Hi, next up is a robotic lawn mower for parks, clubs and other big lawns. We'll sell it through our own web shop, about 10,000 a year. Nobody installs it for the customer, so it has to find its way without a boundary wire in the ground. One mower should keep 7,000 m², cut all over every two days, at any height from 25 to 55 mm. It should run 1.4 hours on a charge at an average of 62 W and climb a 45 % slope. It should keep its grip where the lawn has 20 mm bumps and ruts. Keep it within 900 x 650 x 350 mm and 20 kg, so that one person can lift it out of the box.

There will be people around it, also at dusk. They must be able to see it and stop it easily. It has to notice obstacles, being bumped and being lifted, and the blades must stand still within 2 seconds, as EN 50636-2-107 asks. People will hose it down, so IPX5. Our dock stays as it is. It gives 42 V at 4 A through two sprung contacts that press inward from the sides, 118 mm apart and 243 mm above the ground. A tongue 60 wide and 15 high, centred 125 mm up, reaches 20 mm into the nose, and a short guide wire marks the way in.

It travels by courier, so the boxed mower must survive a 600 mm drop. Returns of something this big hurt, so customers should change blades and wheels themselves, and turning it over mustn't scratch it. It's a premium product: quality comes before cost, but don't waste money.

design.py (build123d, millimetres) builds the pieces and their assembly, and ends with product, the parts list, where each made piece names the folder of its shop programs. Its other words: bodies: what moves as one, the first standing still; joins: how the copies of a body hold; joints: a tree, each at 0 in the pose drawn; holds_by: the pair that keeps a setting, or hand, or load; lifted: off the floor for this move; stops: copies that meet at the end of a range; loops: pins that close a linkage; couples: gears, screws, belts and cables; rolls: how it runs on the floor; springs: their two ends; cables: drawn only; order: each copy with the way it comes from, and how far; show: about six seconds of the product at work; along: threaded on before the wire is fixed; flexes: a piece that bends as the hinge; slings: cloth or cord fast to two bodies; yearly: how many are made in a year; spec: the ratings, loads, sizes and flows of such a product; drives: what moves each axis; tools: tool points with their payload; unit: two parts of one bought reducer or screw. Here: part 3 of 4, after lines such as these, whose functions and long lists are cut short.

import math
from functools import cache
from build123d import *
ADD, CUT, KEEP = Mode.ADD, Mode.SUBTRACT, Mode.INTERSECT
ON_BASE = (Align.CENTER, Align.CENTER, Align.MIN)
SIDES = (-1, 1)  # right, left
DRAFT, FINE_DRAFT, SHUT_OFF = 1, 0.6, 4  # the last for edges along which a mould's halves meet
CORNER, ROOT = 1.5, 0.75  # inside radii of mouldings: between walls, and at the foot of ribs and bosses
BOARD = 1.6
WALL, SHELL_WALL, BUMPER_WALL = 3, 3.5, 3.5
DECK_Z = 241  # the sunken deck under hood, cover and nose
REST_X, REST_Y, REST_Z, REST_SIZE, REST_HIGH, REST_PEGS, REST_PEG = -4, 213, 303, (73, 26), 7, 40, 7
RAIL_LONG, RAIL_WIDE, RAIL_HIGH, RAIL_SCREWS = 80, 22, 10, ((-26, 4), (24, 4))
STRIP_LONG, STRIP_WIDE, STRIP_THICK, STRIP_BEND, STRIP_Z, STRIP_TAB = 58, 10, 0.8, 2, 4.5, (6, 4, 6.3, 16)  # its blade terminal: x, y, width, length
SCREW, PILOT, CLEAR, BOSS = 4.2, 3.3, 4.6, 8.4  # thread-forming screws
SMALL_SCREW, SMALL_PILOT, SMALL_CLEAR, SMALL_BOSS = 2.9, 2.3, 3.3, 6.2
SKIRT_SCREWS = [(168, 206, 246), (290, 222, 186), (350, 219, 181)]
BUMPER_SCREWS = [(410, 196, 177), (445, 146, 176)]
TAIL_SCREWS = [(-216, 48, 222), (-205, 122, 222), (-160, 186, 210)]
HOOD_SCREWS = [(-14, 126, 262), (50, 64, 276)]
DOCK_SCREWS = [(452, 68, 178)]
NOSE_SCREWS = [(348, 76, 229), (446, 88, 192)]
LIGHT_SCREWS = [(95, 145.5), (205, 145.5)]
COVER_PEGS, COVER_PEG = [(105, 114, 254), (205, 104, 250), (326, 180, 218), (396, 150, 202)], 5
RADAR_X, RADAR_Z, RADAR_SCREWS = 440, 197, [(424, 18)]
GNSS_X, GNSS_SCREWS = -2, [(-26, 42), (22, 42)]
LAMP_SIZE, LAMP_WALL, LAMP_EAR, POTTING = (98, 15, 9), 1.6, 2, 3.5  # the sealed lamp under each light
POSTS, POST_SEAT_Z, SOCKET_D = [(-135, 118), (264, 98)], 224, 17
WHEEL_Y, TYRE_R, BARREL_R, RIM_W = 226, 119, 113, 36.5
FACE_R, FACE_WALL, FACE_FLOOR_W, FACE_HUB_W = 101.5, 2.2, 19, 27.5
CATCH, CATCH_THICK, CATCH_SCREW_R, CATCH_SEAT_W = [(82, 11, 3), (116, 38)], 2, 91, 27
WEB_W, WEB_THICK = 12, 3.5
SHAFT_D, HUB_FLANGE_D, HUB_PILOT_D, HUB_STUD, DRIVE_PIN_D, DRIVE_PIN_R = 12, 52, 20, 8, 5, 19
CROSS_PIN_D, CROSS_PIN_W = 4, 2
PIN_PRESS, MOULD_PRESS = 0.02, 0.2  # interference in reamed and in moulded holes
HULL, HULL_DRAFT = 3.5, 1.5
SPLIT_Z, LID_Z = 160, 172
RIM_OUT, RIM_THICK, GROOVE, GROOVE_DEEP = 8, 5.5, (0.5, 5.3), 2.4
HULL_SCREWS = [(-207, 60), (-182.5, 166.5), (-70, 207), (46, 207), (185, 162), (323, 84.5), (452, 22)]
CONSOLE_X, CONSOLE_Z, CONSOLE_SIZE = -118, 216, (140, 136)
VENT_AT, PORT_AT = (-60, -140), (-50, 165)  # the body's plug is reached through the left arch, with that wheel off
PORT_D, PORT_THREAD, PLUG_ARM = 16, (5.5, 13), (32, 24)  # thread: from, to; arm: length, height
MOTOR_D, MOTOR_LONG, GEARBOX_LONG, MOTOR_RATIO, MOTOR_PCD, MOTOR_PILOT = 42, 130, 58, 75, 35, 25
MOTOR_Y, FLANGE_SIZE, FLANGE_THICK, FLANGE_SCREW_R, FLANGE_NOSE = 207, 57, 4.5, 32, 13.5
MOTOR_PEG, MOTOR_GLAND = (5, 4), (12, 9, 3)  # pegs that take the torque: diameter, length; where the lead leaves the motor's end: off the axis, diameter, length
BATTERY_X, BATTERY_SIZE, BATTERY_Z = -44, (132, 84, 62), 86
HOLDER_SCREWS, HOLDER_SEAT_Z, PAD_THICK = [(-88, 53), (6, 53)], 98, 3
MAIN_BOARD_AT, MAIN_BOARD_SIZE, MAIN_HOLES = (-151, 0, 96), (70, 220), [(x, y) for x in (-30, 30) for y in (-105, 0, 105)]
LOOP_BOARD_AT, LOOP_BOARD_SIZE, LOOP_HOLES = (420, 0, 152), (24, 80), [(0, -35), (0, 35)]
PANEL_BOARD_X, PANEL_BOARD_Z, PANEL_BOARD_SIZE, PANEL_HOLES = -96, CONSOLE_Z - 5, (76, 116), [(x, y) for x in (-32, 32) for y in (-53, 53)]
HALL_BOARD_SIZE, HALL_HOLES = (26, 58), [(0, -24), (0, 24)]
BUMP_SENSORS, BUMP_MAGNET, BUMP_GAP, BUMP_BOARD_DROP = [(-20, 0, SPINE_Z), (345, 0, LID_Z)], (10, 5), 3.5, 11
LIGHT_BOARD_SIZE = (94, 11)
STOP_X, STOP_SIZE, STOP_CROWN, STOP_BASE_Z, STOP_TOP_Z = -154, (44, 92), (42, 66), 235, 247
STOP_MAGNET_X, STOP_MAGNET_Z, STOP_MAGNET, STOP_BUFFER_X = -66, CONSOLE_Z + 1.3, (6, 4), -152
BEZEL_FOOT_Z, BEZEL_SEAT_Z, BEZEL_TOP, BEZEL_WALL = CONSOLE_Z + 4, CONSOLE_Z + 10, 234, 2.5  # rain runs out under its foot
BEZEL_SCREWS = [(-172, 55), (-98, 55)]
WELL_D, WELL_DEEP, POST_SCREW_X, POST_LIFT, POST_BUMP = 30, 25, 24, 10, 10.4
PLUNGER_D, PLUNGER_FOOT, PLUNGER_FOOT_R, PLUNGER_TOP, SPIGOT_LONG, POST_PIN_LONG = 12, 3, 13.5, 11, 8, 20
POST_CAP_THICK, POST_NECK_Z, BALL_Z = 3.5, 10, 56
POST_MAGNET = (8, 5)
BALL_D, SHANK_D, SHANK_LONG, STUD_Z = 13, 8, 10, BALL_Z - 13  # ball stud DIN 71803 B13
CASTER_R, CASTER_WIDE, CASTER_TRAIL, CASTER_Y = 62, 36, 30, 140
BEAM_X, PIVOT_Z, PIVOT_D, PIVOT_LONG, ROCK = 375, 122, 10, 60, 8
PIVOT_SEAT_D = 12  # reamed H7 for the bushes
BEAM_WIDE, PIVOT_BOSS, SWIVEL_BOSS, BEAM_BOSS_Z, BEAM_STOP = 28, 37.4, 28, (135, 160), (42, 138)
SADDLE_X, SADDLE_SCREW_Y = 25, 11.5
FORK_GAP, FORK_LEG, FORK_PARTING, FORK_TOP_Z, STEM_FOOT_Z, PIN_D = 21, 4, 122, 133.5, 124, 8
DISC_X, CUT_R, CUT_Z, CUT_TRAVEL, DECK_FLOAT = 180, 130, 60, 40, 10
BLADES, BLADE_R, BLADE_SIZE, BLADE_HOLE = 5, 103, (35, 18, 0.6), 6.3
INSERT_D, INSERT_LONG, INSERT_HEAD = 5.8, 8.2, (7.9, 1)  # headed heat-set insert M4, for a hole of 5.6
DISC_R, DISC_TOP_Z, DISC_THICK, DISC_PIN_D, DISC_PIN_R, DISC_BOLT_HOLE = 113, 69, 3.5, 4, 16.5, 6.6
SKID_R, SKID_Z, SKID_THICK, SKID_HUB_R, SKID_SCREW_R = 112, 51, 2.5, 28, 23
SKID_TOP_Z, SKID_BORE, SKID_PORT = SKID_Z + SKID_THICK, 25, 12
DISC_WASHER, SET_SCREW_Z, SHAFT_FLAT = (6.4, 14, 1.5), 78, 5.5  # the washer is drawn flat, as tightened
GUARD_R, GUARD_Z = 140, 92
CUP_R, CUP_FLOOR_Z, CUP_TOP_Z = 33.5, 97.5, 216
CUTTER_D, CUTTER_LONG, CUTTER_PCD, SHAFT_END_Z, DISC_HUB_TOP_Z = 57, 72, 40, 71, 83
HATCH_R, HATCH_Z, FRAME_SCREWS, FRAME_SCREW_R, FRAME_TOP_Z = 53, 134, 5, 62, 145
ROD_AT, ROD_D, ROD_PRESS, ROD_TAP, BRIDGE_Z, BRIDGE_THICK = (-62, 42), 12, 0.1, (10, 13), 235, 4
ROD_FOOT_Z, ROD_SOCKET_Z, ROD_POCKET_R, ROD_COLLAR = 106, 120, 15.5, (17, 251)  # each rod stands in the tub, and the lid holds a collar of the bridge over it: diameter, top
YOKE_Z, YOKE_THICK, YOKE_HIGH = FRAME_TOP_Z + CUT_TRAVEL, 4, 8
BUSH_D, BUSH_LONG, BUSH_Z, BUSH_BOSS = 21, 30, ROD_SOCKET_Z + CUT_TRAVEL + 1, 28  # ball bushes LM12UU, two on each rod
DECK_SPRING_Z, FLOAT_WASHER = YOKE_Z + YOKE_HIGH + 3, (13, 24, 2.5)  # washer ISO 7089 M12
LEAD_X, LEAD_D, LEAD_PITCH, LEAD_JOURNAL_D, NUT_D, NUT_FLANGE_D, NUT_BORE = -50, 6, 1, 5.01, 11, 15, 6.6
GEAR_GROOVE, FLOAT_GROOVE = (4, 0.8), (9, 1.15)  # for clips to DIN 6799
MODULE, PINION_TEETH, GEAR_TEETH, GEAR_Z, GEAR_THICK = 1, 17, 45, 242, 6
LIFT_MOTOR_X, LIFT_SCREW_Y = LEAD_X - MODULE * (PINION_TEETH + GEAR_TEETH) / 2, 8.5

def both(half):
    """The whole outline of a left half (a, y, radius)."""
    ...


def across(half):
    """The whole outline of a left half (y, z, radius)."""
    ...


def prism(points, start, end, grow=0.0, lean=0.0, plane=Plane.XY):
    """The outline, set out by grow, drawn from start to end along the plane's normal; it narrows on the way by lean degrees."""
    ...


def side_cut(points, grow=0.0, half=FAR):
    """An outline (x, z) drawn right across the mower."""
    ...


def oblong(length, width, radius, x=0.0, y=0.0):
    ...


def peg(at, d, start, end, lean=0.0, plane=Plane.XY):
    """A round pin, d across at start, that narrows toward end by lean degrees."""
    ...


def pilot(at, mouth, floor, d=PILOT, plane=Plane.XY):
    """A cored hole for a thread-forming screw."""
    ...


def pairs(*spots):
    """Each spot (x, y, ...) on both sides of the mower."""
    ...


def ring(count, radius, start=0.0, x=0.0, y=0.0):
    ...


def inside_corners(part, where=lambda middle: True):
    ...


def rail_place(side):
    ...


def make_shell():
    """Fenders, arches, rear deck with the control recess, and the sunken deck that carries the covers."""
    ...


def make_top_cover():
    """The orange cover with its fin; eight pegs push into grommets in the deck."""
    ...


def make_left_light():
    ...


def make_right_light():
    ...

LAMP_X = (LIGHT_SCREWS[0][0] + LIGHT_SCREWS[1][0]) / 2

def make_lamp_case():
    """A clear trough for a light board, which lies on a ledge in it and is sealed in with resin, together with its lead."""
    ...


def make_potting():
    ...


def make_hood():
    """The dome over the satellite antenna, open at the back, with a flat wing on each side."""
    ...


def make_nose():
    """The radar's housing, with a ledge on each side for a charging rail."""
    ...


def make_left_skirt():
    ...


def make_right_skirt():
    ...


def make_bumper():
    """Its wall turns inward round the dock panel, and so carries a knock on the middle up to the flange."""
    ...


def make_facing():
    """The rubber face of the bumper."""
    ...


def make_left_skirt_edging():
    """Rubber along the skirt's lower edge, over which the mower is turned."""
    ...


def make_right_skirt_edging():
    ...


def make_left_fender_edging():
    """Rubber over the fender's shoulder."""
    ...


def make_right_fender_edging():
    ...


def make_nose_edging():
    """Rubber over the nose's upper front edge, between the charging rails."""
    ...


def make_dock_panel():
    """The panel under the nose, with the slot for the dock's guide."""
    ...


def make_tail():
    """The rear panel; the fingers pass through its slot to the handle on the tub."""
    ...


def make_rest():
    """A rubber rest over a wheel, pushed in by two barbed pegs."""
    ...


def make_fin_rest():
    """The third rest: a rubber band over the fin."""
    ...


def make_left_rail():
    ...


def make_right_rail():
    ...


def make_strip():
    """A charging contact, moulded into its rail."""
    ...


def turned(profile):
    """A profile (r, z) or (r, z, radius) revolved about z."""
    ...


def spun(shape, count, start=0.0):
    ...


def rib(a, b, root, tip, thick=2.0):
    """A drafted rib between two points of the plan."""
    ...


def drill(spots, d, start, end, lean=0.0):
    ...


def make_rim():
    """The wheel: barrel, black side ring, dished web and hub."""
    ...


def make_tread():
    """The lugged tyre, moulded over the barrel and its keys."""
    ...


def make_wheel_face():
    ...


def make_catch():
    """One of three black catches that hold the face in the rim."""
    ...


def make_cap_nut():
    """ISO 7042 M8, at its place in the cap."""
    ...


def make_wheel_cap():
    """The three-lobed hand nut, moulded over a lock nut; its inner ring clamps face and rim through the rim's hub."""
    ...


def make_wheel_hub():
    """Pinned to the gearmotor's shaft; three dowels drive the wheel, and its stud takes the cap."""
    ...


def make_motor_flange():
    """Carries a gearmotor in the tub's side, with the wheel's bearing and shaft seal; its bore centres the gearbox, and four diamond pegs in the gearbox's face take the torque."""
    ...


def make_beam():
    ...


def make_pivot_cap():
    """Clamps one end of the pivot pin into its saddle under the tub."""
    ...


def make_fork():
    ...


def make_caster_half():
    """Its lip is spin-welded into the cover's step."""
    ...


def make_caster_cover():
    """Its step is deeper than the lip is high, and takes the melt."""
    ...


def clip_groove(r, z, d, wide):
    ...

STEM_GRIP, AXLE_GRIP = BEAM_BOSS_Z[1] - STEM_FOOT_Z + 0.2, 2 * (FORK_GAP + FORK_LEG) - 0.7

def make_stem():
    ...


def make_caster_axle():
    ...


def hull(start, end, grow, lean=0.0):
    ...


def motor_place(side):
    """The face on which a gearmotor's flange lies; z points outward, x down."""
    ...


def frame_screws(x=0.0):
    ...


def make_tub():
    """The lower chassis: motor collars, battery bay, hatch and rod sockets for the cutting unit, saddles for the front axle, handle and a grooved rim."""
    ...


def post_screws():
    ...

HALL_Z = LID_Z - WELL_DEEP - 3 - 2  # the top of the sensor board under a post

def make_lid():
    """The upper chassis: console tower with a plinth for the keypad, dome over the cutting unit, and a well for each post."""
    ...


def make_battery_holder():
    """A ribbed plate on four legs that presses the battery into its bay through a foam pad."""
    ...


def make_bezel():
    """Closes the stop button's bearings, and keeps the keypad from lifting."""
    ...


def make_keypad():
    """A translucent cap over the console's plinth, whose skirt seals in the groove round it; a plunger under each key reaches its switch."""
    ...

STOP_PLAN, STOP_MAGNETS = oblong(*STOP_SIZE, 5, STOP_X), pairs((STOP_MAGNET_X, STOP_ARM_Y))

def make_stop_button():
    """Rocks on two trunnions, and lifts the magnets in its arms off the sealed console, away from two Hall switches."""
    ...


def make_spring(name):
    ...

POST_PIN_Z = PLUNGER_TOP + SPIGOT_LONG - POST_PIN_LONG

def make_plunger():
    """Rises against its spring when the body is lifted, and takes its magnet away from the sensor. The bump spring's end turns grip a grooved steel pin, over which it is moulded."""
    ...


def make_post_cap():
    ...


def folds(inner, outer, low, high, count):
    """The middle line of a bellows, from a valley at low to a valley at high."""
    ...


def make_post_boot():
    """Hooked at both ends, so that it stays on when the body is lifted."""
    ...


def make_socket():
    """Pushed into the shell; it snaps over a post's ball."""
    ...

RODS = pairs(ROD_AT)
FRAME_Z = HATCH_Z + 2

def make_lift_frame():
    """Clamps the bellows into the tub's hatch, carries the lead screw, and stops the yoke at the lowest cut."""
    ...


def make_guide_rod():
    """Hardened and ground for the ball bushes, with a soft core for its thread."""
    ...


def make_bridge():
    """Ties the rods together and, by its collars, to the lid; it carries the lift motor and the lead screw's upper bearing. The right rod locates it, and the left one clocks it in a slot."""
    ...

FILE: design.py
def make_yoke():
    """The stop on which the deck rests, in line with the lead screw that sets its height; two forks on the motor cup keep it from turning."""
    top, (x, y) = YOKE_Z + YOKE_HIGH, ROD_AT
    with BuildPart() as yoke:
        add(prism(both([(LEAD_X - 12, 11, 8), (x - 17, y - 14, 5), (x - 17, y - 5, 1.5), (x + 17, y - 5, 1.5), (LEAD_X + 11, 12, 12)]), YOKE_Z, YOKE_Z + YOKE_THICK, 0, DRAFT))
        add(peg((LEAD_X, 0), 19, YOKE_Z + 1, top, DRAFT))
        drill(RODS, BUSH_BOSS - 0.1, YOKE_Z - 1, top + 1, -FINE_DRAFT)
        drill([(LEAD_X, 0)], NUT_FLANGE_D + 0.4, YOKE_Z - 1, YOKE_Z + 2)
        drill([(LEAD_X, 0)], NUT_D - 0.1, YOKE_Z, top + 1)
    return yoke.part


FLOAT_CLIP_Z, NUT_THREAD = CUP_TOP_Z + DECK_FLOAT + FLOAT_WASHER[2], 12


def make_lead_nut():
    """Knurled and pressed into the yoke; its long neck guides the deck's spring, and a washer clipped on it seats the spring and ends the float."""
    r = NUT_D / 2
    with BuildPart() as nut:
        add(turned([(LEAD_D / 2, YOKE_Z), (NUT_FLANGE_D / 2, YOKE_Z), (NUT_FLANGE_D / 2, YOKE_Z + 2), (r, YOKE_Z + 2), *clip_groove(r, FLOAT_CLIP_Z, *FLOAT_GROOVE), (r, BRIDGE_Z - 0.5),
                    (r - 0.5, BRIDGE_Z), (NUT_BORE / 2, BRIDGE_Z), (NUT_BORE / 2, YOKE_Z + NUT_THREAD), (LEAD_D / 2, YOKE_Z + NUT_THREAD - 0.1)]))
    return nut.part


LEAD_THREAD_TOP, LEAD_TOP_Z, GEAR_FLAT = YOKE_Z + NUT_THREAD + 3, GEAR_Z + GEAR_THICK + 2.5, 2
LEAD_LINE = [(0, FRAME_TOP_Z - 6), (1.7, FRAME_TOP_Z - 6), (2, FRAME_TOP_Z - 5.7), (2, FRAME_TOP_Z), (2.4, FRAME_TOP_Z), (LEAD_D / 2, FRAME_TOP_Z + 0.6), (LEAD_D / 2, LEAD_THREAD_TOP),
             (LEAD_JOURNAL_D / 2, LEAD_THREAD_TOP + 0.5), *clip_groove(LEAD_JOURNAL_D / 2, GEAR_Z + GEAR_THICK, *GEAR_GROOVE), (LEAD_JOURNAL_D / 2, LEAD_TOP_Z - 0.3), (LEAD_JOURNAL_D / 2 - 0.3, LEAD_TOP_Z), (0, LEAD_TOP_Z)]


def make_lead_screw():
    with BuildPart() as screw:
        add(turned(LEAD_LINE))
        add(prism(oblong(4, 10, 0, GEAR_FLAT + 2), GEAR_Z, LEAD_TOP_Z + 1), mode=CUT)
    return screw.part


def gear_outline(teeth):
    """Involute teeth of 20 degrees with backlash; one tooth points along x."""
    pitch = MODULE * teeth / 2
    base, root, tip = pitch * math.cos(math.radians(20)), pitch - 1.25 * MODULE, pitch + MODULE
    involute = lambda r: math.sqrt(max(r * r / (base * base) - 1, 0)) - math.acos(min(base / r, 1))
    half = lambda r: (math.pi * MODULE / 4 - 0.05) / pitch + involute(pitch) - involute(r)
    start, edges = max(base, root), []
    radii = [start + (tip - start) * k / 4 for k in range(5)]
    for k in range(teeth):
        at = lambda r, way, n=k: Vector(r, 0).rotate(Axis.Z, math.degrees(2 * math.pi * n / teeth + way * half(r)))
        edges += [Edge.make_spline([at(r, way) for r in radii]) for way in SIDES]
        edges += [Edge.make_line(at(tip, -1), at(tip, 1)), Edge.make_line(at(root, 1), at(root, -1, k + 1))]
        edges += [Edge.make_line(at(root, way), at(base, way)) for way in SIDES if base > root]
    return Face(Wire(edges))


def flatted_bore(d, flat):
    return peg((0, 0), d, -1, GEAR_THICK + 1).cut(prism(oblong(4, 10, 0, flat + 2), -2, GEAR_THICK + 2))


def make_gear():
    with BuildPart() as gear:
        extrude(gear_outline(GEAR_TEETH), GEAR_THICK, dir=(0, 0, 1))
        add(turned([(5.5, GEAR_THICK + 1), (5.7, 3), (18, 3), (18.2, GEAR_THICK + 1)]), mode=CUT)
        add(flatted_bore(LEAD_JOURNAL_D + 0.06, GEAR_FLAT + 0.03), mode=CUT)
    return gear.part


def make_pinion():
    with BuildPart() as pinion:
        extrude(gear_outline(PINION_TEETH), GEAR_THICK, dir=(0, 0, 1))
        add(turned([(3.9, -1), (4, 3), (5.4, 3), (5.5, -1)]), mode=CUT)
        add(flatted_bore(3.92, 1.46), mode=CUT)
    return pinion.part


CUP_LEAN = 0.8

def make_motor_cup():
    """Carries the blade motor, and rolls on the rods in ball bushes; a spring in its pocket holds it down on the yoke. The bushes have room in their bores, and their glue sets on the rods."""
    (x, y), foot, middle, edge = ROD_AT, YOKE_Z + YOKE_HIGH, BUSH_Z + BUSH_LONG, BUSH_BOSS / 2 + 0.6
    webs = [((x + 8, y + 9), (-9, CUP_R - 2)), ((x + 10, y - 7), (x * 0.44, y * 0.44)), ((x + 3, y - 12), (LEAD_X - 3, 10.3))]
    with BuildPart() as cup:
        add([peg((0, 0), 2 * CUP_R, GUARD_Z + 2, CUP_TOP_Z, -CUP_LEAN), peg((0, 0), 50, GUARD_Z + 3, GUARD_Z)])
        add(prism(both([(LEAD_X - 14, 15, 8), (x - edge, y - 10, 8), (x - edge, y + edge, edge), (x + 8, y + edge, 20), (12, 32)]), CUP_TOP_Z, CUP_TOP_Z - 4, 0, DRAFT))
        add([peg(p, BUSH_BOSS, CUP_TOP_Z - 2, middle + way * BUSH_LONG, FINE_DRAFT) for p in RODS for way in SIDES])
        add([rib((a[0], side * a[1]), (b[0], side * b[1]), CUP_TOP_Z - 1, YOKE_Z + YOKE_THICK + 1, 3.2) for a, b in webs for side in SIDES])
        add(peg((LEAD_X, 0), 23.6, CUP_TOP_Z - 2, foot, DRAFT))
        drill([(0, 0)], 2 * (CUP_R - 3), CUP_FLOOR_Z, CUP_TOP_Z + 1, -CUP_LEAN)
        fillet(inside_corners(cup.part, lambda p: p.Z > GUARD_Z + 3), CORNER)
        drill([(LEAD_X, 0)], 18, DECK_SPRING_Z, CUP_TOP_Z + 1, -DRAFT)
        drill([(0, 0)], MOTOR_PILOT + 0.3, CUP_FLOOR_Z + 1, GUARD_Z - 1, FINE_DRAFT)
        drill(ring(4, CUTTER_PCD / 2, 45), 4.6, CUP_FLOOR_Z + 1, GUARD_Z - 1, FINE_DRAFT)
        for way in SIDES:
            drill(RODS, BUSH_D + 0.3, middle, middle + way * (BUSH_LONG + 1), -FINE_DRAFT)
        drill([(LEAD_X, 0)], NUT_D + 1, DECK_SPRING_Z + 1, foot - 1, FINE_DRAFT)
    return cup.part


BELLOWS_LINE, BELLOWS_BEADS, BEAD_HIGH = folds(38, 50.5, GUARD_Z + 3.5, HATCH_Z - 3, 5), (30, HATCH_R + 2), 0.35


def bead(r, z, way):
    """The section of a sealing bead on a face at z, from the inside outward."""
    return [(r - 1, z), (r - 0.5, z + way * BEAD_HIGH), (r + 0.5, z + way * BEAD_HIGH), (r + 1, z)]


def make_bellows():
    """Seals the cup to the tub. Its folds are 1 mm thick and pull 6 N at the lowest cut, against 30 N of weight and spring. Only the flanges' beads are squeezed, by a fifth, before the hard faces meet."""
    inner, outer = [(r - 2, z) for r, z in BELLOWS_LINE], [(r + 2, z) for r, z in BELLOWS_LINE]
    (small, large), low, high, thick = BELLOWS_BEADS, GUARD_Z + 0.1, HATCH_Z + 0.1, 1.8
    with BuildPart() as bellows:
        add(turned([(26, low), *bead(small, low, -1), (outer[0][0], low), *outer, (HATCH_R - 2, high), *bead(large, high, -1), (HATCH_R + 4, high), (HATCH_R + 4, high + thick), *bead(large, high + thick, 1)[::-1],
                    (HATCH_R - 3, high + thick), (HATCH_R - 5, high + 0.4), *inner[::-1], (inner[0][0], low + thick), *bead(small, low + thick, 1)[::-1], (26, low + thick)]))
    return bellows.part


def guard_line(depth):
    return [(44, GUARD_Z - depth, 20), (GUARD_R - 3 - depth, 79 - depth, 8 - depth), (GUARD_R - depth, CUT_Z + 2)]


def make_guard():
    """The dish over the disc; it goes up and down with the deck and holds the shaft seal."""
    with BuildPart() as guard:
        add(turned([(9, GUARD_Z), *guard_line(0), *guard_line(3)[::-1], (14.1, GUARD_Z - 3), (14, GUARD_Z - 8), ((22 - MOULD_PRESS) / 2, GUARD_Z - 8), ((22 - MOULD_PRESS) / 2, GUARD_Z - 3), (9, GUARD_Z - 3)]))
        add(spun(side_cut([(56, GUARD_Z - 3), (GUARD_R - 12, 79), (GUARD_R - 12, 83), (57, GUARD_Z + 1)], 0, 2) & rib((50, 0), (GUARD_R - 8, 0), 70, 100, 2.8), 10))
        drill(ring(4, CUTTER_PCD / 2, 45), 4.5, GUARD_Z - 4, GUARD_Z + 1)
    return guard.part


DISC_HUB_SPIGOT = [(5.5, SKID_TOP_Z + 0.4), (6, SKID_TOP_Z + 0.9), (6, DISC_TOP_Z)]
DISC_HUB_BOSS = [(12.5, DISC_HUB_TOP_Z), (13, DISC_HUB_TOP_Z - 0.5), (13, DISC_TOP_Z + 4), (21, DISC_TOP_Z + 4)]
DISC_HUB_BORE = [(6.5, DISC_HUB_TOP_Z), (6, DISC_HUB_TOP_Z - 0.5), (6, SHAFT_END_Z)]


def make_disc_hub():
    """A set screw on the flat of the motor's shaft drives it both ways; three dowels drive the disc."""
    with BuildPart() as hub:
        add(turned([(DISC_BOLT_HOLE / 2, DISC_HUB_SPIGOT[0][1]), *DISC_HUB_SPIGOT, (DISC_HUB_BOSS[-1][0], DISC_TOP_Z), *DISC_HUB_BOSS[::-1], *DISC_HUB_BORE, (DISC_BOLT_HOLE / 2, SHAFT_END_Z)]))
        drill(ring(3, DISC_PIN_R, 60), DISC_PIN_D - PIN_PRESS, DISC_TOP_Z - 1, DISC_TOP_Z + 5)
        add(peg((0, SET_SCREW_Z), 4, 0, 14, plane=Plane.YZ), mode=CUT)
    return hub.part


DISC_RIM_Z = CUT_Z + 1


def make_disc():
    low, pivots = DISC_TOP_Z - DISC_THICK, ring(BLADES, BLADE_R)
    with BuildPart() as disc:
        add(turned([(6.1, SKID_TOP_Z + 8), (8.4, SKID_TOP_Z + 8), (8.6, low), (33, low, 10), (68, DISC_RIM_Z, 10), (DISC_R, DISC_RIM_Z), (DISC_R - 0.2, DISC_RIM_Z + 7), (DISC_R - 2.8, DISC_RIM_Z + 7),
                    (DISC_R - 3, DISC_RIM_Z + DISC_THICK), (68, DISC_RIM_Z + DISC_THICK, 10), (33, DISC_TOP_Z, 10), (6.2, DISC_TOP_Z)]))
        add([peg(p, 11.8, DISC_RIM_Z + 1, DISC_RIM_Z + INSERT_LONG, DRAFT) for p in pivots])
        add(spun(rib((50, 0), (DISC_R - 2, 0), DISC_RIM_Z + 3, DISC_RIM_Z + 6.5, 2.4), 2 * BLADES))
        drill(pivots, INSERT_D - MOULD_PRESS, DISC_RIM_Z - 1, DISC_RIM_Z + 9)
        drill(ring(3, DISC_PIN_R, 60), DISC_PIN_D + 0.3, DISC_TOP_Z + 1, low - 1, FINE_DRAFT)
    return disc.part


def make_blade_insert():
    """Set from above, so that its head keeps it from following the blade."""
    # Its knurls, 6.3 across, melt into the hole's wall and aren't drawn
    (head, high), r = INSERT_HEAD, INSERT_D / 2
    return revolved([(2, 0), (r, 0), (r, INSERT_LONG), (head / 2, INSERT_LONG), (head / 2, INSERT_LONG + high), (2, INSERT_LONG + high)])


BLADE_TIP = math.sqrt(CUT_R**2 - (BLADE_SIZE[1] / 2 - 1) ** 2) - BLADE_R
BLADE_BEVEL, BLADE_LAND = 18, 0.1


def make_blade():
    """A razor blade with two edges, for a disc that runs both ways."""
    long, wide, thick = BLADE_SIZE
    run = (thick - BLADE_LAND) / math.tan(math.radians(BLADE_BEVEL))
    with BuildPart() as blade:
        with BuildSketch():
            with Locations((BLADE_TIP - long / 2, 0)):
                RectangleRounded(long, wide, 1)
            Circle(BLADE_HOLE / 2, mode=CUT)
        extrude(amount=thick)
        add(prism(across([(wide / 2, -1), (wide / 2, BLADE_LAND), (wide / 2 - 2 * run, 2 * thick - BLADE_LAND)]), -long, long, plane=Plane.YZ), mode=KEEP)
    return blade.part


BLADE_SCREW_LINE = [(0, -3.4), (5, -3.4, 1), (5, -1), (3, -1), (3, 0), (2, 0), (2, 5.6), (1.6, 6), (0, 6)]
BLADE_SOCKET = (3, 1.8)  # across flats, depth


def make_blade_screw():
    """Its shoulder leaves the blade free to swing."""
    with BuildPart() as screw:
        add(turned(BLADE_SCREW_LINE))
        with BuildSketch(Plane.XY.offset(BLADE_SCREW_LINE[0][1])):
            RegularPolygon(BLADE_SOCKET[0] / 2, 6, major_radius=False)
        extrude(amount=BLADE_SOCKET[1], mode=CUT)
    return screw.part


def make_skid_hub():
    """Its bearing is shut in between its shoulder and the skid plate."""
    seat, top = (28 - MOULD_PRESS) / 2, SKID_TOP_Z + 8
    with BuildPart() as hub:
        add(turned([(seat + 0.4, SKID_TOP_Z), (SKID_HUB_R, SKID_TOP_Z), (SKID_HUB_R - 0.1, SKID_TOP_Z + 3), (17, SKID_TOP_Z + 3), (16.8, top + 2.5), (SKID_BORE / 2, top + 2.5), (SKID_BORE / 2, top),
                    (seat, top), (seat, SKID_TOP_Z + 0.5)]))
        add([peg(p, SMALL_BOSS + 0.2, SKID_TOP_Z + 1, SKID_TOP_Z + 9.5, FINE_DRAFT) for p in ring(3, SKID_SCREW_R)])
        add([pilot(p, SKID_TOP_Z, SKID_TOP_Z + 10, SMALL_PILOT) for p in ring(3, SKID_SCREW_R)], mode=CUT)
    return hub.part


def make_skid_plate():
    """Turns freely under the disc; the blade screws come out through its ports. With the mower's weight on its rim it gives 2.6 of the 4.1 mm to their heads."""
    with BuildPart() as plate:
        with BuildSketch():
            Circle(SKID_R)
            Circle(SKID_BORE / 2, mode=CUT)
            with PolarLocations(SKID_SCREW_R, 3):
                Circle(SMALL_CLEAR / 2, mode=CUT)
            with PolarLocations(BLADE_R, 3, 60):
                Circle(SKID_PORT / 2, mode=CUT)
        extrude(amount=SKID_THICK)
    return plate.part


# ================================================================ bare boards
def bare_board(size, holes):
    with BuildPart() as board:
        with BuildSketch():
            RectangleRounded(*size, 2)
            for hole in holes:
                with Locations(hole):
                    Circle(1.6, mode=CUT)
        extrude(amount=BOARD)
    return board.part


def make_main_board():
    return bare_board(MAIN_BOARD_SIZE, MAIN_HOLES)


def make_panel_board():
    return bare_board(PANEL_BOARD_SIZE, PANEL_HOLES)


def make_loop_board():
    return bare_board(LOOP_BOARD_SIZE, LOOP_HOLES)


def make_hall_board():
    return bare_board(HALL_BOARD_SIZE, HALL_HOLES)


def make_bump_board():
    return bare_board(HALL_BOARD_SIZE, HALL_HOLES)


def make_light_board():
    return bare_board(LIGHT_BOARD_SIZE, [])


# ================================================================ bought parts
def revolved(profile):
    with BuildPart() as part:
        add(turned(profile))
    return part.part


@cache
def tapping_screw(d, long):
    r, head, high = d / 2, 0.95 * d, 0.83 * d
    with BuildPart() as screw:
        add(turned([(0, -long), (0.2 * r, -long), (r, 0.8 * d - long), (r, 0), (head, 0), (head, 0.58 * high), (0.65 * head, high), (0, high)]))
        with BuildSketch(Plane.XY.offset(high)):
            RegularPolygon(0.45 * d, 6)
        extrude(amount=-high / 2, mode=CUT)
    return screw.part


@cache
def machine_screw(d, long, head, high):
    with BuildPart() as screw:
        add(turned([(0, -long), (0.38 * d, -long), (d / 2, 0.12 * d - long), (d / 2, 0), (head / 2, 0), (head / 2, high, high / 3), (0, high)]))
        with BuildSketch(Plane.XY.offset(high)):
            RegularPolygon(0.38 * d, 6)
        extrude(amount=-high / 2, mode=CUT)
    return screw.part


def make_set_screw():
    with BuildPart() as screw:
        add(turned([(0, -6), (1.25, -6), (2, -5.25), (2, 0), (0, 0)]))
        with BuildSketch():
            RegularPolygon(1, 6, major_radius=False)
        extrude(amount=-2.3, mode=CUT)
    return screw.part


@cache
def tube(bore, outside, high):
    return revolved([(bore / 2, 0), (outside / 2, 0), (outside / 2, high), (bore / 2, high)])


@cache
def dowel(d, long):
    r, edge = d / 2, min(d / 10, long / 10)
    return revolved([(0, 0), (r - edge, 0), (r, edge), (r, long - edge), (r - edge, long), (0, long)])


BEARINGS = {"608": (8, 22, 7), "6801": (12, 21, 5), "6001": (12, 28, 8), "625": (5, 16, 5)}


def inner_ring(name):
    bore, outside, wide = BEARINGS[name]
    return tube(bore, bore + 0.32 * (outside - bore), wide)


def outer_ring(name):
    bore, outside, wide = BEARINGS[name]
    return tube(bore + 0.32 * (outside - bore) + 0.2, outside, wide)


@cache
def e_clip(groove, outside, thick):
    with BuildPart() as clip:
        Cylinder(outside / 2, thick, align=ON_BASE)
        Hole(groove / 2)
        with Locations((outside / 2, 0)):
            Box(outside, 0.85 * groove, 3 * thick, mode=CUT)
    return clip.part


@cache
def o_ring(bore, cord):
    with BuildPart() as seal:
        Torus((bore + cord) / 2, cord / 2)
    return seal.part


@cache
def lip_seal(bore, outside, high):
    r, rim = bore / 2, outside / 2
    return revolved([(r - 0.1, 1), (r + 0.6, 0.4), (r + 1.6, high - 1.4), (rim - 1.4, high - 1.4), (rim - 1.4, 0), (rim, 0), (rim, high), (r + 0.4, high)])


def make_port():
    """An M16 socket to IEC 61076-2-106."""
    # The O-ring that comes under its flange, and under the vent's, is drawn as part of the flange
    r = PORT_D / 2
    with BuildPart() as port:
        add(turned([(0, -8), (r, -8), (r, PORT_THREAD[1]), (r - 1.3, PORT_THREAD[1]), (r - 1.3, 4), (0, 4)]))
        with BuildSketch():
            RegularPolygon(r + 2.5, 6, major_radius=False)
        extrude(amount=3.5)
    return port.part


def make_body_plug():
    (low, high), (long, z), r = PORT_THREAD, PLUG_ARM, PORT_D / 2
    with BuildPart() as plug:
        add(turned([(r, low), (r + 1.8, low), (r + 1.8, 15.5), (r + 0.8, 15.5), (r + 0.8, z + 8, 3), (0, z + 8), (0, 5), (r - 1.5, 5), (r - 1.5, high), (r, high)]))
        add(peg((0, z), 14, 0, long, 3, Plane.YZ))
    return plug.part


def lock_nut(d):
    with BuildPart() as nut:
        with BuildSketch():
            RegularPolygon(d / 2 + 1.5, 6, major_radius=False)
            Circle(d / 2, mode=CUT)
        extrude(amount=3)
    return nut.part


def make_vent():
    return revolved([(0, -2), (3, -2), (3, -8), (6, -8), (6, 0), (8.5, 0), (8.5, 6, 2), (0, 6)])


def make_grommet():
    r = COVER_PEG / 2
    return revolved([(r - 0.1, -SHELL_WALL - 2), (r + 2, -SHELL_WALL - 2), (r + 2.8, -SHELL_WALL), (r + 2.1, -SHELL_WALL), (r + 2.1, 0), (r + 3.6, 0), (r + 3.6, 2), (r + 0.6, 2), (r - 0.1, 1)])


def make_pivot_bush():
    """Drawn as pressed into its H7 seat."""
    r, seat = PIVOT_D / 2 + 0.03, PIVOT_SEAT_D / 2
    return revolved([(r, -11), (seat - 0.3, -11), (seat, -10.5), (seat, 0), (seat + 3, 0), (seat + 3, 1), (r, 1)])


def make_ball_stud():
    with BuildPart() as stud:
        add(turned([(0, -SHANK_LONG), (SHANK_D / 2 - 0.6, -SHANK_LONG), (SHANK_D / 2, 1 - SHANK_LONG), (SHANK_D / 2, 0), (BALL_D / 2, 0), (BALL_D / 2, 2.5), (4, 3.5), (3.2, BALL_Z - STUD_Z - 4), (0, BALL_Z - STUD_Z - 4)]))
        with Locations((0, 0, BALL_Z - STUD_Z)):
            Sphere(BALL_D / 2)
    return stud.part


def make_wheel_gearmotor():
    """The case of a wheel's drive, from its mounting face: ring gear, stator and Hall board. Its lead leaves the end, and goes through the tub's collar ahead of it."""
    r, step = MOTOR_D / 2, -GEARBOX_LONG
    with BuildPart() as case:
        add(turned([(SHAFT_D / 2 + 0.05, 2), (MOTOR_PILOT / 2, 2), (MOTOR_PILOT / 2, 0), (r, 0), (r, step + 1), (r - 1, step), (r, step - 1), (r, 8 - MOTOR_LONG), (r - 1.5, 8 - MOTOR_LONG), (r - 1.5, -MOTOR_LONG), (0, -MOTOR_LONG),
                    (0, 6 - MOTOR_LONG), (2.55, 6 - MOTOR_LONG), (2.55, 14 - MOTOR_LONG), (10.5, 14 - MOTOR_LONG), (10.5, step - 8), (2.55, step - 8), (2.55, step + 4), (16.5, step + 4), (16.5, -14), (SHAFT_D / 2 + 0.05, -14)]))
        drill(ring(4, MOTOR_PCD / 2), 4, 1, -10)
        drill(ring(4, MOTOR_PCD / 2, 45), MOTOR_PEG[0], 1, -MOTOR_PEG[1] - 1)
        add(peg((-MOTOR_GLAND[0], 0), MOTOR_GLAND[1], 1 - MOTOR_LONG, -MOTOR_LONG - MOTOR_GLAND[2]))
    return case.part


def make_wheel_rotor():
    step = -GEARBOX_LONG
    return revolved([(0, 6.1 - MOTOR_LONG), (2.5, 6.1 - MOTOR_LONG), (2.5, 14.1 - MOTOR_LONG), (10, 14.1 - MOTOR_LONG), (10, step - 8.1), (2.5, step - 8.1), (2.5, step + 4.1), (4.5, step + 4.1), (4.5, step + 12), (0, step + 12)])


def make_wheel_shaft():
    """The planet carriers and the output shaft, on which bearing and hub slide by hand."""
    step, out = -GEARBOX_LONG, WHEEL_Y - MOTOR_Y
    with BuildPart() as shaft:
        add(turned([(0, step + 12.5), (5, step + 12.5), (5, step + 4.2), (16, step + 4.2), (16, -14.05), (SHAFT_D / 2, -14.05), (SHAFT_D / 2, 3),
                    (SHAFT_D / 2 - 0.012, 3), (SHAFT_D / 2 - 0.012, out + 13), (SHAFT_D / 2 - 1, out + 14), (0, out + 14)]))
        add(peg((0, out + CROSS_PIN_W), CROSS_PIN_D, -8, 8, plane=Plane.XZ), mode=CUT)
    return shaft.part


def make_blade_motor():
    r = CUTTER_D / 2
    with BuildPart() as motor:
        add(turned([(6.05, -2.5), (MOTOR_PILOT / 2, -2.5), (MOTOR_PILOT / 2, 0), (r, 0), (r, 12), (r - 0.6, 12), (r - 0.6, CUTTER_LONG - 12), (r, CUTTER_LONG - 12), (r, CUTTER_LONG, 2), (0, CUTTER_LONG),
                    (0, CUTTER_LONG - 4), (6.05, CUTTER_LONG - 4), (6.05, CUTTER_LONG - 14), (14.5, CUTTER_LONG - 14), (14.5, 11), (6.05, 11)]))
        drill(ring(4, CUTTER_PCD / 2, 45), 4, -1, 9)
    return motor.part


def make_blade_rotor():
    end = SHAFT_END_Z - CUP_FLOOR_Z
    with BuildPart() as rotor:
        add(turned([(3, end), (5.3, end), (5.99, end + 0.5), (5.99, 11.05), (14, 11.05), (14, CUTTER_LONG - 14.05), (6, CUTTER_LONG - 14.05), (6, CUTTER_LONG - 4.1), (0, CUTTER_LONG - 4.1), (0, end + 14), (3, end + 14)]))
        add(prism(oblong(2, 12, 0, SHAFT_FLAT + 1), end - 1, end + 11), mode=CUT)
    return rotor.part


def make_lift_motor():
    with BuildPart() as motor:
        add(turned([(2.03, 2.5), (3.5, 2.5), (3.5, 0), (12.5, 0), (12.5, -21), (12.1, -21), (12.1, -50), (10, -52), (0, -52), (0, -8.05), (3.05, -8.05), (3.05, -5.95), (2.03, -5.95)]))
        drill(pairs((0, LIFT_SCREW_Y)), 3, 1, -6)
    return motor.part


def make_lift_shaft():
    seat = GEAR_Z - BRIDGE_Z
    with BuildPart() as shaft:
        add(turned([(0, -8), (3, -8), (3, -6), (2, -6), (2, seat + GEAR_THICK), (0, seat + GEAR_THICK)]))
        add(prism(oblong(2, 8, 0, 2.5), seat, seat + GEAR_THICK + 1), mode=CUT)
    return shaft.part


def make_battery():
    long, wide, high = BATTERY_SIZE
    with BuildPart() as pack:
        Box(long, wide, high, align=ON_BASE)
        fillet(pack.edges().filter_by(Axis.Y), 9)
        with Locations(Plane.XZ.offset(wide / 2), Plane.XZ.offset(-wide / 2)):
            with Locations((0, high / 2)):
                with GridLocations(18.4, 18.6, 7, 3):
                    Cylinder(6.5, 2, mode=CUT)
    return pack.part


def make_battery_pad():
    with BuildPart() as pad:
        Box(100, 70, PAD_THICK, align=ON_BASE)
    return pad.part


def make_hull_seal():
    with BuildPart() as seal:
        add(hull(0, GROOVE_DEEP + 1.1, GROOVE[1] - 0.4))
        add(hull(-1, GROOVE_DEEP + 2, GROOVE[0] + 0.4), mode=CUT)
    return seal.part


def make_antenna():
    with BuildPart() as antenna:
        with BuildSketch():
            RectangleRounded(62, 98, 7)
            with Locations(*((x - GNSS_X, y) for x, y in pairs(*GNSS_SCREWS))):
                Circle(CLEAR / 2, mode=CUT)
        extrude(amount=3)
        Box(60, 68, 26, align=ON_BASE)
        fillet(antenna.edges().group_by(Axis.Z)[-1], 8)
    return antenna.part


def make_radar():
    with BuildPart() as radar:
        with BuildSketch():
            with Locations((-11, 0)):
                RectangleRounded(22, 50, 3)
            with Locations(*((x - RADAR_X, y) for x, y in pairs(*RADAR_SCREWS))):
                Circle(CLEAR / 2, mode=CUT)
        extrude(amount=3)
        with BuildSketch():
            with Locations((5, 0)):
                RectangleRounded(18, 56, 3)
        extrude(amount=36)
    return radar.part


# ================================================================ places
FLIP = Rot(180, 0, 0)
CUTTER = Pos(DISC_X)
PIVOT = Pos(BEAM_X, 0, PIVOT_Z)
DRIVES = [motor_place(side) for side in SIDES]
WHEELS = [place * Pos(0, 0, WHEEL_Y - MOTOR_Y) for place in DRIVES]
SWIVELS = [Pos(BEAM_X, side * CASTER_Y) for side in SIDES]
CASTERS = [place * Pos(-CASTER_TRAIL, 0, CASTER_R) * Rot(90, 0, 0) for place in SWIVELS]
CASTER_SIDES = [place * turn for place in CASTERS for turn in (Rot(0, 0, 0), Rot(0, 180, 0))]
POST_PLACES = [Pos(x, y, LID_Z) for x, y in pairs(*POSTS)]
HALL_PLACES = [Pos(x, y, HALL_Z) * Rot(0, 180, 0 if y < 0 else 180) for x, y in pairs(*POSTS)]
SADDLES = [Location((BEAM_X + way * SADDLE_X, 0, PIVOT_Z), (0, 0, 90 - 90 * way)) for way in SIDES]
BLADE_PLACES = [CUTTER * Rot(0, 0, 360 * k / BLADES) * Pos(BLADE_R) for k in range(BLADES)]
LEAD, LIFT_MOTOR = CUTTER * Pos(LEAD_X), CUTTER * Pos(LIFT_MOTOR_X)
BUMP_PLACES = [Pos(x, y, z - BUMP_BOARD_DROP) * Rot(0, 180, 0) for x, y, z in BUMP_SENSORS]
LAMPS = [Pos(x, y, DECK_Z) * Rot(0, 0, 180 * (y < 0)) for x, y in pairs((LAMP_X, LIGHT_SCREWS[0][1]))]


def down(spots, z=None, place=Pos()):
    """Places of screws that go downward, their heads on z."""
    return [place * Pos(p[0], p[1], p[2] if z is None else z) for p in spots]


def up(spots, z=None, place=Pos(), under=0.0):
    return [spot * Pos(0, 0, -under) * FLIP for spot in down(spots, z, place)]


def at(places, piece):
    return [place * piece for place in places]


GEARMOTOR_SEATS = [seat for place in DRIVES for seat in down(ring(4, MOTOR_PCD / 2), FLANGE_THICK, place)]
GUARD_SEATS = up(ring(4, CUTTER_PCD / 2, 45), GUARD_Z - 3, CUTTER)
BONDED_SEAL = (4.1, 7.2, 1)  # drawn tightened: the screw bears on its steel ring, and the rubber lip inside lies flush
LONG_SCREW, BODY_SCREW, LITTLE_SCREW = (SCREW, 16), (SCREW, 13), (SMALL_SCREW, 9.5)

if __name__ == "__main__":
    assembly = Compound(children=[
        make_tub(),  # Tub-1
        make_lid(),  # Lid-1
        Pos(0, 0, SPLIT_Z - GROOVE_DEEP) * make_hull_seal(),  # Chassis seal-1
        *at(down(pairs(*HULL_SCREWS), SPLIT_Z + HULL), tapping_screw(*LONG_SCREW)),  # Chassis screw
        Pos(*PORT_AT, LID_Z) * make_port(),  # Port-1
        Pos(*PORT_AT, LID_Z - HULL) * FLIP * lock_nut(PORT_D),  # Port nut-1
        Pos(*PORT_AT, LID_Z) * make_body_plug(),  # Body plug-1
        Pos(*VENT_AT, LID_Z) * make_vent(),  # Vent-1
        Pos(*VENT_AT, LID_Z - HULL) * FLIP * lock_nut(12),  # Vent nut-1
        *at(DRIVES, make_motor_flange()),  # Motor flange
        *at(DRIVES, make_wheel_gearmotor()),  # Wheel gearmotor
        *at(DRIVES, make_wheel_rotor()),  # Wheel rotor
        *at(DRIVES, make_wheel_shaft()),  # Wheel shaft
        *at([*GEARMOTOR_SEATS, *GUARD_SEATS], tube(*BONDED_SEAL)),  # Sealing washer
        *at([seat * Pos(0, 0, BONDED_SEAL[2]) for seat in GEARMOTOR_SEATS], machine_screw(4, 12, 7, 4)),  # Gearmotor screw
        *at([p for place in DRIVES for p in down(ring(4, FLANGE_SCREW_R, 45), FLANGE_THICK, place)], tapping_screw(*LONG_SCREW)),  # Flange screw
        *at([place * Pos(0, 0, 0.78) for place in DRIVES], o_ring(47, 2)),  # Flange O-ring
        *at([place * Pos(0, 0, FLANGE_THICK) for place in DRIVES], outer_ring("6801")),  # Wheel bearing outer
        *at([place * Pos(0, 0, FLANGE_THICK) for place in DRIVES], inner_ring("6801")),  # Wheel bearing inner
        *at([place * Pos(0, 0, FLANGE_NOSE - 4) for place in DRIVES], lip_seal(12, 21, 4)),  # Wheel seal
        *at(WHEELS, make_wheel_hub()),  # Wheel hub
        *at([place * Pos(0, 12, CROSS_PIN_W) * Rot(90, 0, 0) for place in WHEELS], dowel(CROSS_PIN_D, 24)),  # Cross pin
        *at([p for place in WHEELS for p in down(ring(3, DRIVE_PIN_R), WEB_W - 4, place)], dowel(DRIVE_PIN_D, 10)),  # Wheel dowel
        *at(WHEELS, make_rim()),  # Rim
        *at(WHEELS, make_tread()),  # Tread
        *at(WHEELS, make_wheel_face()),  # Wheel face
        *at([place * Rot(0, 0, 60 + 120 * k) for place in WHEELS for k in range(3)], make_catch()),  # Catch
        *at([p for place in WHEELS for p in up(ring(3, CATCH_SCREW_R, 60), CATCH_SEAT_W - 2.5, place)], tapping_screw(*LITTLE_SCREW)),  # Catch screw
        *at([place * Pos(0, 0, FACE_HUB_W) for place in WHEELS], make_wheel_cap()),  # Wheel cap
        *at([place * Pos(0, 0, FACE_HUB_W) for place in WHEELS], make_cap_nut()),  # Cap nut
        Pos(BATTERY_X, 0, BATTERY_Z) * make_battery(),  # Battery-1
        Pos(BATTERY_X, 0, BATTERY_Z + BATTERY_SIZE[2]) * make_battery_pad(),  # Battery pad-1
        make_battery_holder(),  # Battery holder-1
        *at(down(pairs(*HOLDER_SCREWS), HOLDER_SEAT_Z + 3), tapping_screw(*LONG_SCREW)),  # Holder screw
        Pos(*MAIN_BOARD_AT) * make_main_board(),  # Main board-1
        Pos(*LOOP_BOARD_AT) * make_loop_board(),  # Loop board-1
        *at([p for place, holes in ((MAIN_BOARD_AT, MAIN_HOLES), (LOOP_BOARD_AT, LOOP_HOLES)) for p in down(holes, BOARD, Pos(*place))], tapping_screw(*LITTLE_SCREW)),  # Board screw
        Pos(PANEL_BOARD_X, 0, PANEL_BOARD_Z - BOARD) * make_panel_board(),  # Panel board-1
        *at(HALL_PLACES, make_hall_board()),  # Post board
        *at(BUMP_PLACES, make_bump_board()),  # Bump board
        *at([*up(PANEL_HOLES, PANEL_BOARD_Z - BOARD, Pos(PANEL_BOARD_X)), *(p for place in (*HALL_PLACES, *BUMP_PLACES) for p in down(HALL_HOLES, BOARD, place))], tapping_screw(*LITTLE_SCREW)),  # Lid board screw
        make_keypad(),  # Keypad-1
        make_bezel(),  # Bezel-1
        *at(down(pairs(*BEZEL_SCREWS), BEZEL_SEAT_Z + 3), tapping_screw(*LITTLE_SCREW)),  # Bezel screw
        make_stop_button(),  # Stop button-1
        *at(down(STOP_MAGNETS, STOP_MAGNET_Z), dowel(*STOP_MAGNET)),  # Stop magnet
        Pos(STOP_X, 0, CONSOLE_Z) * make_spring("stop"),  # Stop spring-1
        *at(POST_PLACES, make_plunger()),  # Plunger
        *at([place * Pos(0, 0, -WELL_DEEP) for place in POST_PLACES], dowel(*POST_MAGNET)),  # Post magnet
        *at([place * Pos(0, 0, POST_PIN_Z) for place in POST_PLACES], dowel(SHANK_D, POST_PIN_LONG)),  # Post pin
        *at([place * Pos(0, 0, PLUNGER_FOOT - WELL_DEEP) for place in POST_PLACES], make_spring("lift")),  # Lift spring
        *at([place * Pos(0, 0, 0.6) for place in POST_PLACES], o_ring(32, 1.5)),  # Post O-ring
        *at(POST_PLACES, make_post_cap()),  # Post cap
        *at(down(post_screws(), LID_Z + POST_CAP_THICK), tapping_screw(*LITTLE_SCREW)),  # Post screw
        *at([place * Pos(0, 0, PLUNGER_TOP) for place in POST_PLACES], make_spring("bump")),  # Bump spring
        *at(POST_PLACES, make_post_boot()),  # Post boot
        *at([place * Pos(0, 0, STUD_Z) for place in POST_PLACES], make_ball_stud()),  # Ball stud
        PIVOT * make_beam(),  # Axle beam-1
        PIVOT * Pos(-PIVOT_LONG / 2) * Rot(0, 90, 0) * dowel(PIVOT_D, PIVOT_LONG),  # Pivot pin-1
        *at([PIVOT * Rot(0, way * 90, 0) * Pos(0, 0, PIVOT_BOSS / 2) for way in SIDES], make_pivot_bush()),  # Pivot bush
        *at(SADDLES, make_pivot_cap()),  # Pivot cap
        *at([p for place in SADDLES for p in up(pairs((0, SADDLE_SCREW_Y)), -4.2, place)], tapping_screw(*LONG_SCREW)),  # Pivot screw
        *at([place * Pos(0, 0, z) for place in SWIVELS for z in (BEAM_BOSS_Z[0], BEAM_BOSS_Z[1] - 7)], outer_ring("608")),  # Swivel bearing outer
        *at([place * Pos(0, 0, z) for place in SWIVELS for z in (BEAM_BOSS_Z[0], BEAM_BOSS_Z[1] - 7)], inner_ring("608")),  # Swivel bearing inner
        *at([place * Pos(0, 0, BEAM_BOSS_Z[0] + 7) for place in SWIVELS], tube(8.1, 11, BEAM_BOSS_Z[1] - BEAM_BOSS_Z[0] - 14)),  # Swivel sleeve
        *at(SWIVELS, make_fork()),  # Fork
        *at([place * Pos(0, 0, STEM_FOOT_Z) for place in SWIVELS], make_stem()),  # Stem
        *at([place * Pos(0, 0, STEM_FOOT_Z + STEM_GRIP) for place in SWIVELS], e_clip(7, 14, 0.9)),  # Stem clip
        *at(CASTER_SIDES[::2], make_caster_half()),  # Caster half
        *at(CASTER_SIDES[1::2], make_caster_cover()),  # Caster cover
        *at([place * Pos(0, 0, CASTER_WIDE / 2 - 7) for place in CASTER_SIDES], outer_ring("608")),  # Caster bearing outer
        *at([place * Pos(0, 0, CASTER_WIDE / 2 - 7) for place in CASTER_SIDES], inner_ring("608")),  # Caster bearing inner
        *at([place * Pos(0, 0, 7 - CASTER_WIDE / 2) for place in CASTERS], tube(8.1, 11, CASTER_WIDE - 14)),  # Caster sleeve

        *at([place * Pos(0, 0, CASTER_WIDE / 2) for place in CASTER_SIDES], tube(8.1, 12, 2.6)),  # Caster spacer
        *at([place * Pos(0, 0, -AXLE_GRIP / 2) for place in CASTERS], make_caster_axle()),  # Caster axle
        *at([place * Pos(0, 0, AXLE_GRIP / 2) for place in CASTERS], e_clip(7, 14, 0.9)),  # Axle clip
        CUTTER * make_bellows(),  # Bellows-1
        CUTTER * make_lift_frame(),  # Lift frame-1
        *at(down(frame_screws(), FRAME_Z + 3.5, CUTTER), tapping_screw(*LONG_SCREW)),  # Frame screw
        *at(down(RODS, ROD_FOOT_Z, CUTTER), make_guide_rod()),  # Guide rod
        *at([p for k in range(2) for p in down(RODS, BUSH_Z + k * BUSH_LONG, CUTTER)], tube(ROD_D + 0.04, BUSH_D, BUSH_LONG)),  # Ball bush
        CUTTER * make_bridge(),  # Bridge-1
        *at(down(RODS, BRIDGE_Z + BRIDGE_THICK, CUTTER), machine_screw(4, 12, 7, 4)),  # Rod screw
        LEAD * Pos(0, 0, GEAR_Z - 5.6) * outer_ring("625"),  # Lead bearing outer-1
        LEAD * Pos(0, 0, GEAR_Z - 5.6) * inner_ring("625"),  # Lead bearing inner-1
        LEAD * make_lead_screw(),  # Lead screw-1
        LEAD * Pos(0, 0, GEAR_Z) * make_gear(),  # Lift gear-1
        LEAD * Pos(0, 0, GEAR_Z + GEAR_THICK) * e_clip(4, 9, 0.7),  # Gear clip-1
        LIFT_MOTOR * Pos(0, 0, BRIDGE_Z) * make_lift_motor(),  # Lift motor-1
        LIFT_MOTOR * Pos(0, 0, BRIDGE_Z) * make_lift_shaft(),  # Lift motor shaft-1
        *at(down(pairs((0, LIFT_SCREW_Y)), BRIDGE_Z + BRIDGE_THICK, LIFT_MOTOR), machine_screw(3, 8, 5.6, 2.4)),  # Lift motor screw
        LIFT_MOTOR * Pos(0, 0, GEAR_Z) * make_pinion(),  # Pinion-1
        CUTTER * make_yoke(),  # Yoke-1
        LEAD * make_lead_nut(),  # Lead nut-1
        LEAD * Pos(0, 0, FLOAT_CLIP_Z) * e_clip(9, 18.5, 1.1),  # Float clip-1
        LEAD * Pos(0, 0, CUP_TOP_Z + DECK_FLOAT) * tube(*FLOAT_WASHER),  # Float washer-1
        LEAD * Pos(0, 0, DECK_SPRING_Z) * make_spring("deck"),  # Deck spring-1
        CUTTER * make_motor_cup(),  # Motor cup-1
        CUTTER * Pos(0, 0, CUP_FLOOR_Z) * make_blade_motor(),  # Blade motor-1
        CUTTER * Pos(0, 0, CUP_FLOOR_Z) * make_blade_rotor(),  # Blade rotor-1
        CUTTER * make_guard(),  # Guard-1
        CUTTER * Pos(0, 0, GUARD_Z - 3) * FLIP * lip_seal(12, 22, 5),  # Blade seal-1
        *at([seat * Pos(0, 0, BONDED_SEAL[2]) for seat in GUARD_SEATS], machine_screw(4, 16, 7, 4)),  # Guard screw
        CUTTER * make_disc_hub(),  # Disc hub-1
        CUTTER * Pos(SHAFT_FLAT, 0, SET_SCREW_Z) * Rot(0, 90, 0) * Pos(0, 0, 6) * make_set_screw(),  # Set screw-1
        *at(down(ring(3, DISC_PIN_R, 60), DISC_TOP_Z - 4, CUTTER), dowel(DISC_PIN_D, 8)),  # Disc dowel
        CUTTER * make_disc(),  # Disc-1
        *at([place * Pos(0, 0, DISC_RIM_Z) for place in BLADE_PLACES], make_blade_insert()),  # Blade insert
        *at([place * Pos(0, 0, CUT_Z) for place in BLADE_PLACES], make_blade()),  # Blade
        *at([place * Pos(0, 0, DISC_RIM_Z) for place in BLADE_PLACES], make_blade_screw()),  # Blade screw
        CUTTER * make_skid_hub(),  # Skid hub-1
        CUTTER * Pos(0, 0, SKID_TOP_Z) * outer_ring("6001"),  # Skid bearing outer-1
        CUTTER * Pos(0, 0, SKID_TOP_Z) * inner_ring("6001"),  # Skid bearing inner-1
        CUTTER * Pos(0, 0, SKID_Z) * make_skid_plate(),  # Skid plate-1
        *at(up(ring(3, SKID_SCREW_R), SKID_Z, CUTTER), tapping_screw(*LITTLE_SCREW)),  # Skid screw
        CUTTER * Pos(0, 0, SKID_TOP_Z - DISC_WASHER[2]) * tube(*DISC_WASHER),  # Disc washer-1
        CUTTER * Pos(0, 0, SKID_TOP_Z - DISC_WASHER[2]) * FLIP * machine_screw(6, 30, 10.5, 3.3),  # Disc bolt-1
        make_shell(),  # Shell-1
        *at(down(pairs(*POSTS), POST_SEAT_Z), make_socket()),  # Socket
        *at([Pos(x, y, z + BUMP_GAP) for x, y, z in BUMP_SENSORS], dowel(*BUMP_MAGNET)),  # Bump magnet
        *at(down(pairs((REST_X, REST_Y)), REST_Z), make_rest()),  # Rest
        make_left_skirt(),  # Left skirt-1
        make_right_skirt(),  # Right skirt-1
        make_bumper(),  # Bumper-1
        make_facing(),  # Bumper facing-1
        make_left_skirt_edging(),  # Left skirt edging-1
        make_right_skirt_edging(),  # Right skirt edging-1
        make_left_fender_edging(),  # Left fender edging-1
        make_right_fender_edging(),  # Right fender edging-1
        make_nose_edging(),  # Nose edging-1
        make_tail(),  # Rear panel-1
        make_dock_panel(),  # Dock panel-1
        make_hood(),  # Hood-1
        make_nose(),  # Nose-1
        *at(up(pairs(*SKIRT_SCREWS), under=WALL), tapping_screw(*BODY_SCREW)),  # Skirt screw
        *at(up(pairs(*BUMPER_SCREWS), under=BUMPER_WALL), tapping_screw(*BODY_SCREW)),  # Bumper screw
        *at(up(pairs(*TAIL_SCREWS), under=WALL), tapping_screw(*BODY_SCREW)),  # Rear panel screw
        *at(up(pairs(*HOOD_SCREWS), under=SHELL_WALL), tapping_screw(*BODY_SCREW)),  # Hood screw
        *at(up(pairs(*NOSE_SCREWS), under=SHELL_WALL), tapping_screw(*BODY_SCREW)),  # Nose screw
        *at(up(pairs(*DOCK_SCREWS), under=WALL), tapping_screw(*BODY_SCREW)),  # Dock panel screw
        rail_place(1) * make_left_rail(),  # Left rail-1
        rail_place(-1) * make_right_rail(),  # Right rail-1
        *at([rail_place(-1) * Pos(2 * STRIP_TAB[0]) * Rot(0, 0, 180), rail_place(1)], make_strip()),  # Charging strip
        *at([p for side in SIDES for p in up([(x, side * y) for x, y in RAIL_SCREWS], -WALL, rail_place(side))], tapping_screw(*LITTLE_SCREW)),  # Rail screw
        Pos(GNSS_X, 0, DECK_Z) * make_antenna(),  # Antenna-1
        Pos(RADAR_X, 0, RADAR_Z) * make_radar(),  # Radar-1
        *at([*down(pairs(*GNSS_SCREWS), DECK_Z + 3), *down(pairs(*RADAR_SCREWS), RADAR_Z + 3)], tapping_screw(*BODY_SCREW)),  # Sensor screw
        *at(LAMPS, make_lamp_case()),  # Lamp case
        *at([place * Pos(0, 0, POTTING) for place in LAMPS], make_light_board()),  # Light board
        *at(LAMPS, make_potting()),  # Lamp potting
        make_left_light(),  # Left light-1
        make_right_light(),  # Right light-1
        *at(up(pairs(*LIGHT_SCREWS), DECK_Z - SHELL_WALL), tapping_screw(*LONG_SCREW)),  # Light screw
        *at(down(pairs(*COVER_PEGS)), make_grommet()),  # Cover grommet
        make_top_cover(),  # Top cover-1
        make_fin_rest(),  # Fin rest-1
    ])


# ================================================================ product
def copies(name, *numbers):
    """Copy names: one number n gives 1 to n, two give a range."""
    first, last = (1, *numbers)[-2:]
    return [f"{name}-{k}" for k in range(first, last + 1)]


def made(folder, material, finish, **more):
    return {"folder": folder, "material": material, "finish": finish, **more}


def stainless(size):
    """A standard part that stands in the wet."""
    return {"bought": size, "finish": "stainless steel"}


def unit(name, material, finish, grams, **more):
    return {"bought": name, "material": material, "finish": finish, "grams": grams, **more}


def tapped(d, pitch, spots, start, end):
    return [{"male": False, "d": d, "pitch": pitch, "from": [*p, start], "to": [*p, end]} for p in spots]


def stud(d, pitch, start, end):
    return [{"male": True, "d": d, "pitch": pitch, "from": [0, 0, start], "to": [0, 0, end]}]


def put(names, way=None, travel=20, **more):
    return {"put": [names] if isinstance(names, str) else names, **({"from": list(way), "travel": travel} if way else {}), **more}


def group(name, way, travel, *steps):
    return [{"group": name, "steps": list(steps)}, put("@" + name, way, travel)]


def rings(name, k=1):
    return [f"{name} outer-{k}", f"{name} inner-{k}"]


def cable(d, colour, *stops):
    """A cable through (body, point) or (body, point, direction); without a direction it runs on smoothly."""
    points = [Vector(stop[1]) for stop in stops]
    ways = [stop[2] if len(stop) > 2 else tuple(round(v, 3) for v in ((points[k + 1] - points[k]).normalized() + (points[k] - points[k - 1]).normalized()).normalized()) for k, stop in enumerate(stops)]
    return {"d": d, "finish": f"{colour} rubber", "through": [[stop[0], list(stop[1]), list(way)] for stop, way in zip(stops, ways)]}


UP, DOWN, AHEAD, BACK, LEFT, RIGHT = (0, 0, 1), (0, 0, -1), (1, 0, 0), (-1, 0, 0), (0, 1, 0), (0, -1, 0)
HANDS = ((1, "right", RIGHT, LEFT), (2, "left", LEFT, RIGHT))  # copy number, name, outward, inward
GREY, DARK, BLACK, RUBBER = "#6b6c6e plastic", "#48494b plastic", "#1c1c1d plastic", "#2a2a2b rubber"
WHEEL_DRIVE = "brushless motor 36 V 60 W with planetary gearbox 75:1, 42 mm, Hall sensors"
BLADE_DRIVE = "brushless motor 36 V 100 W 2500 rpm, 57 mm, 12 mm shaft with flat, Hall sensors"
LIFT_DRIVE = "geared motor 24 V 4 W 480 rpm, 25 mm, 4 mm shaft with flat, with encoder"
LONG, BODY, LITTLE = ({"bought": f"TAPPING {d}x{long}", "finish": "stainless steel"} for d, long in (LONG_SCREW, BODY_SCREW, LITTLE_SCREW))
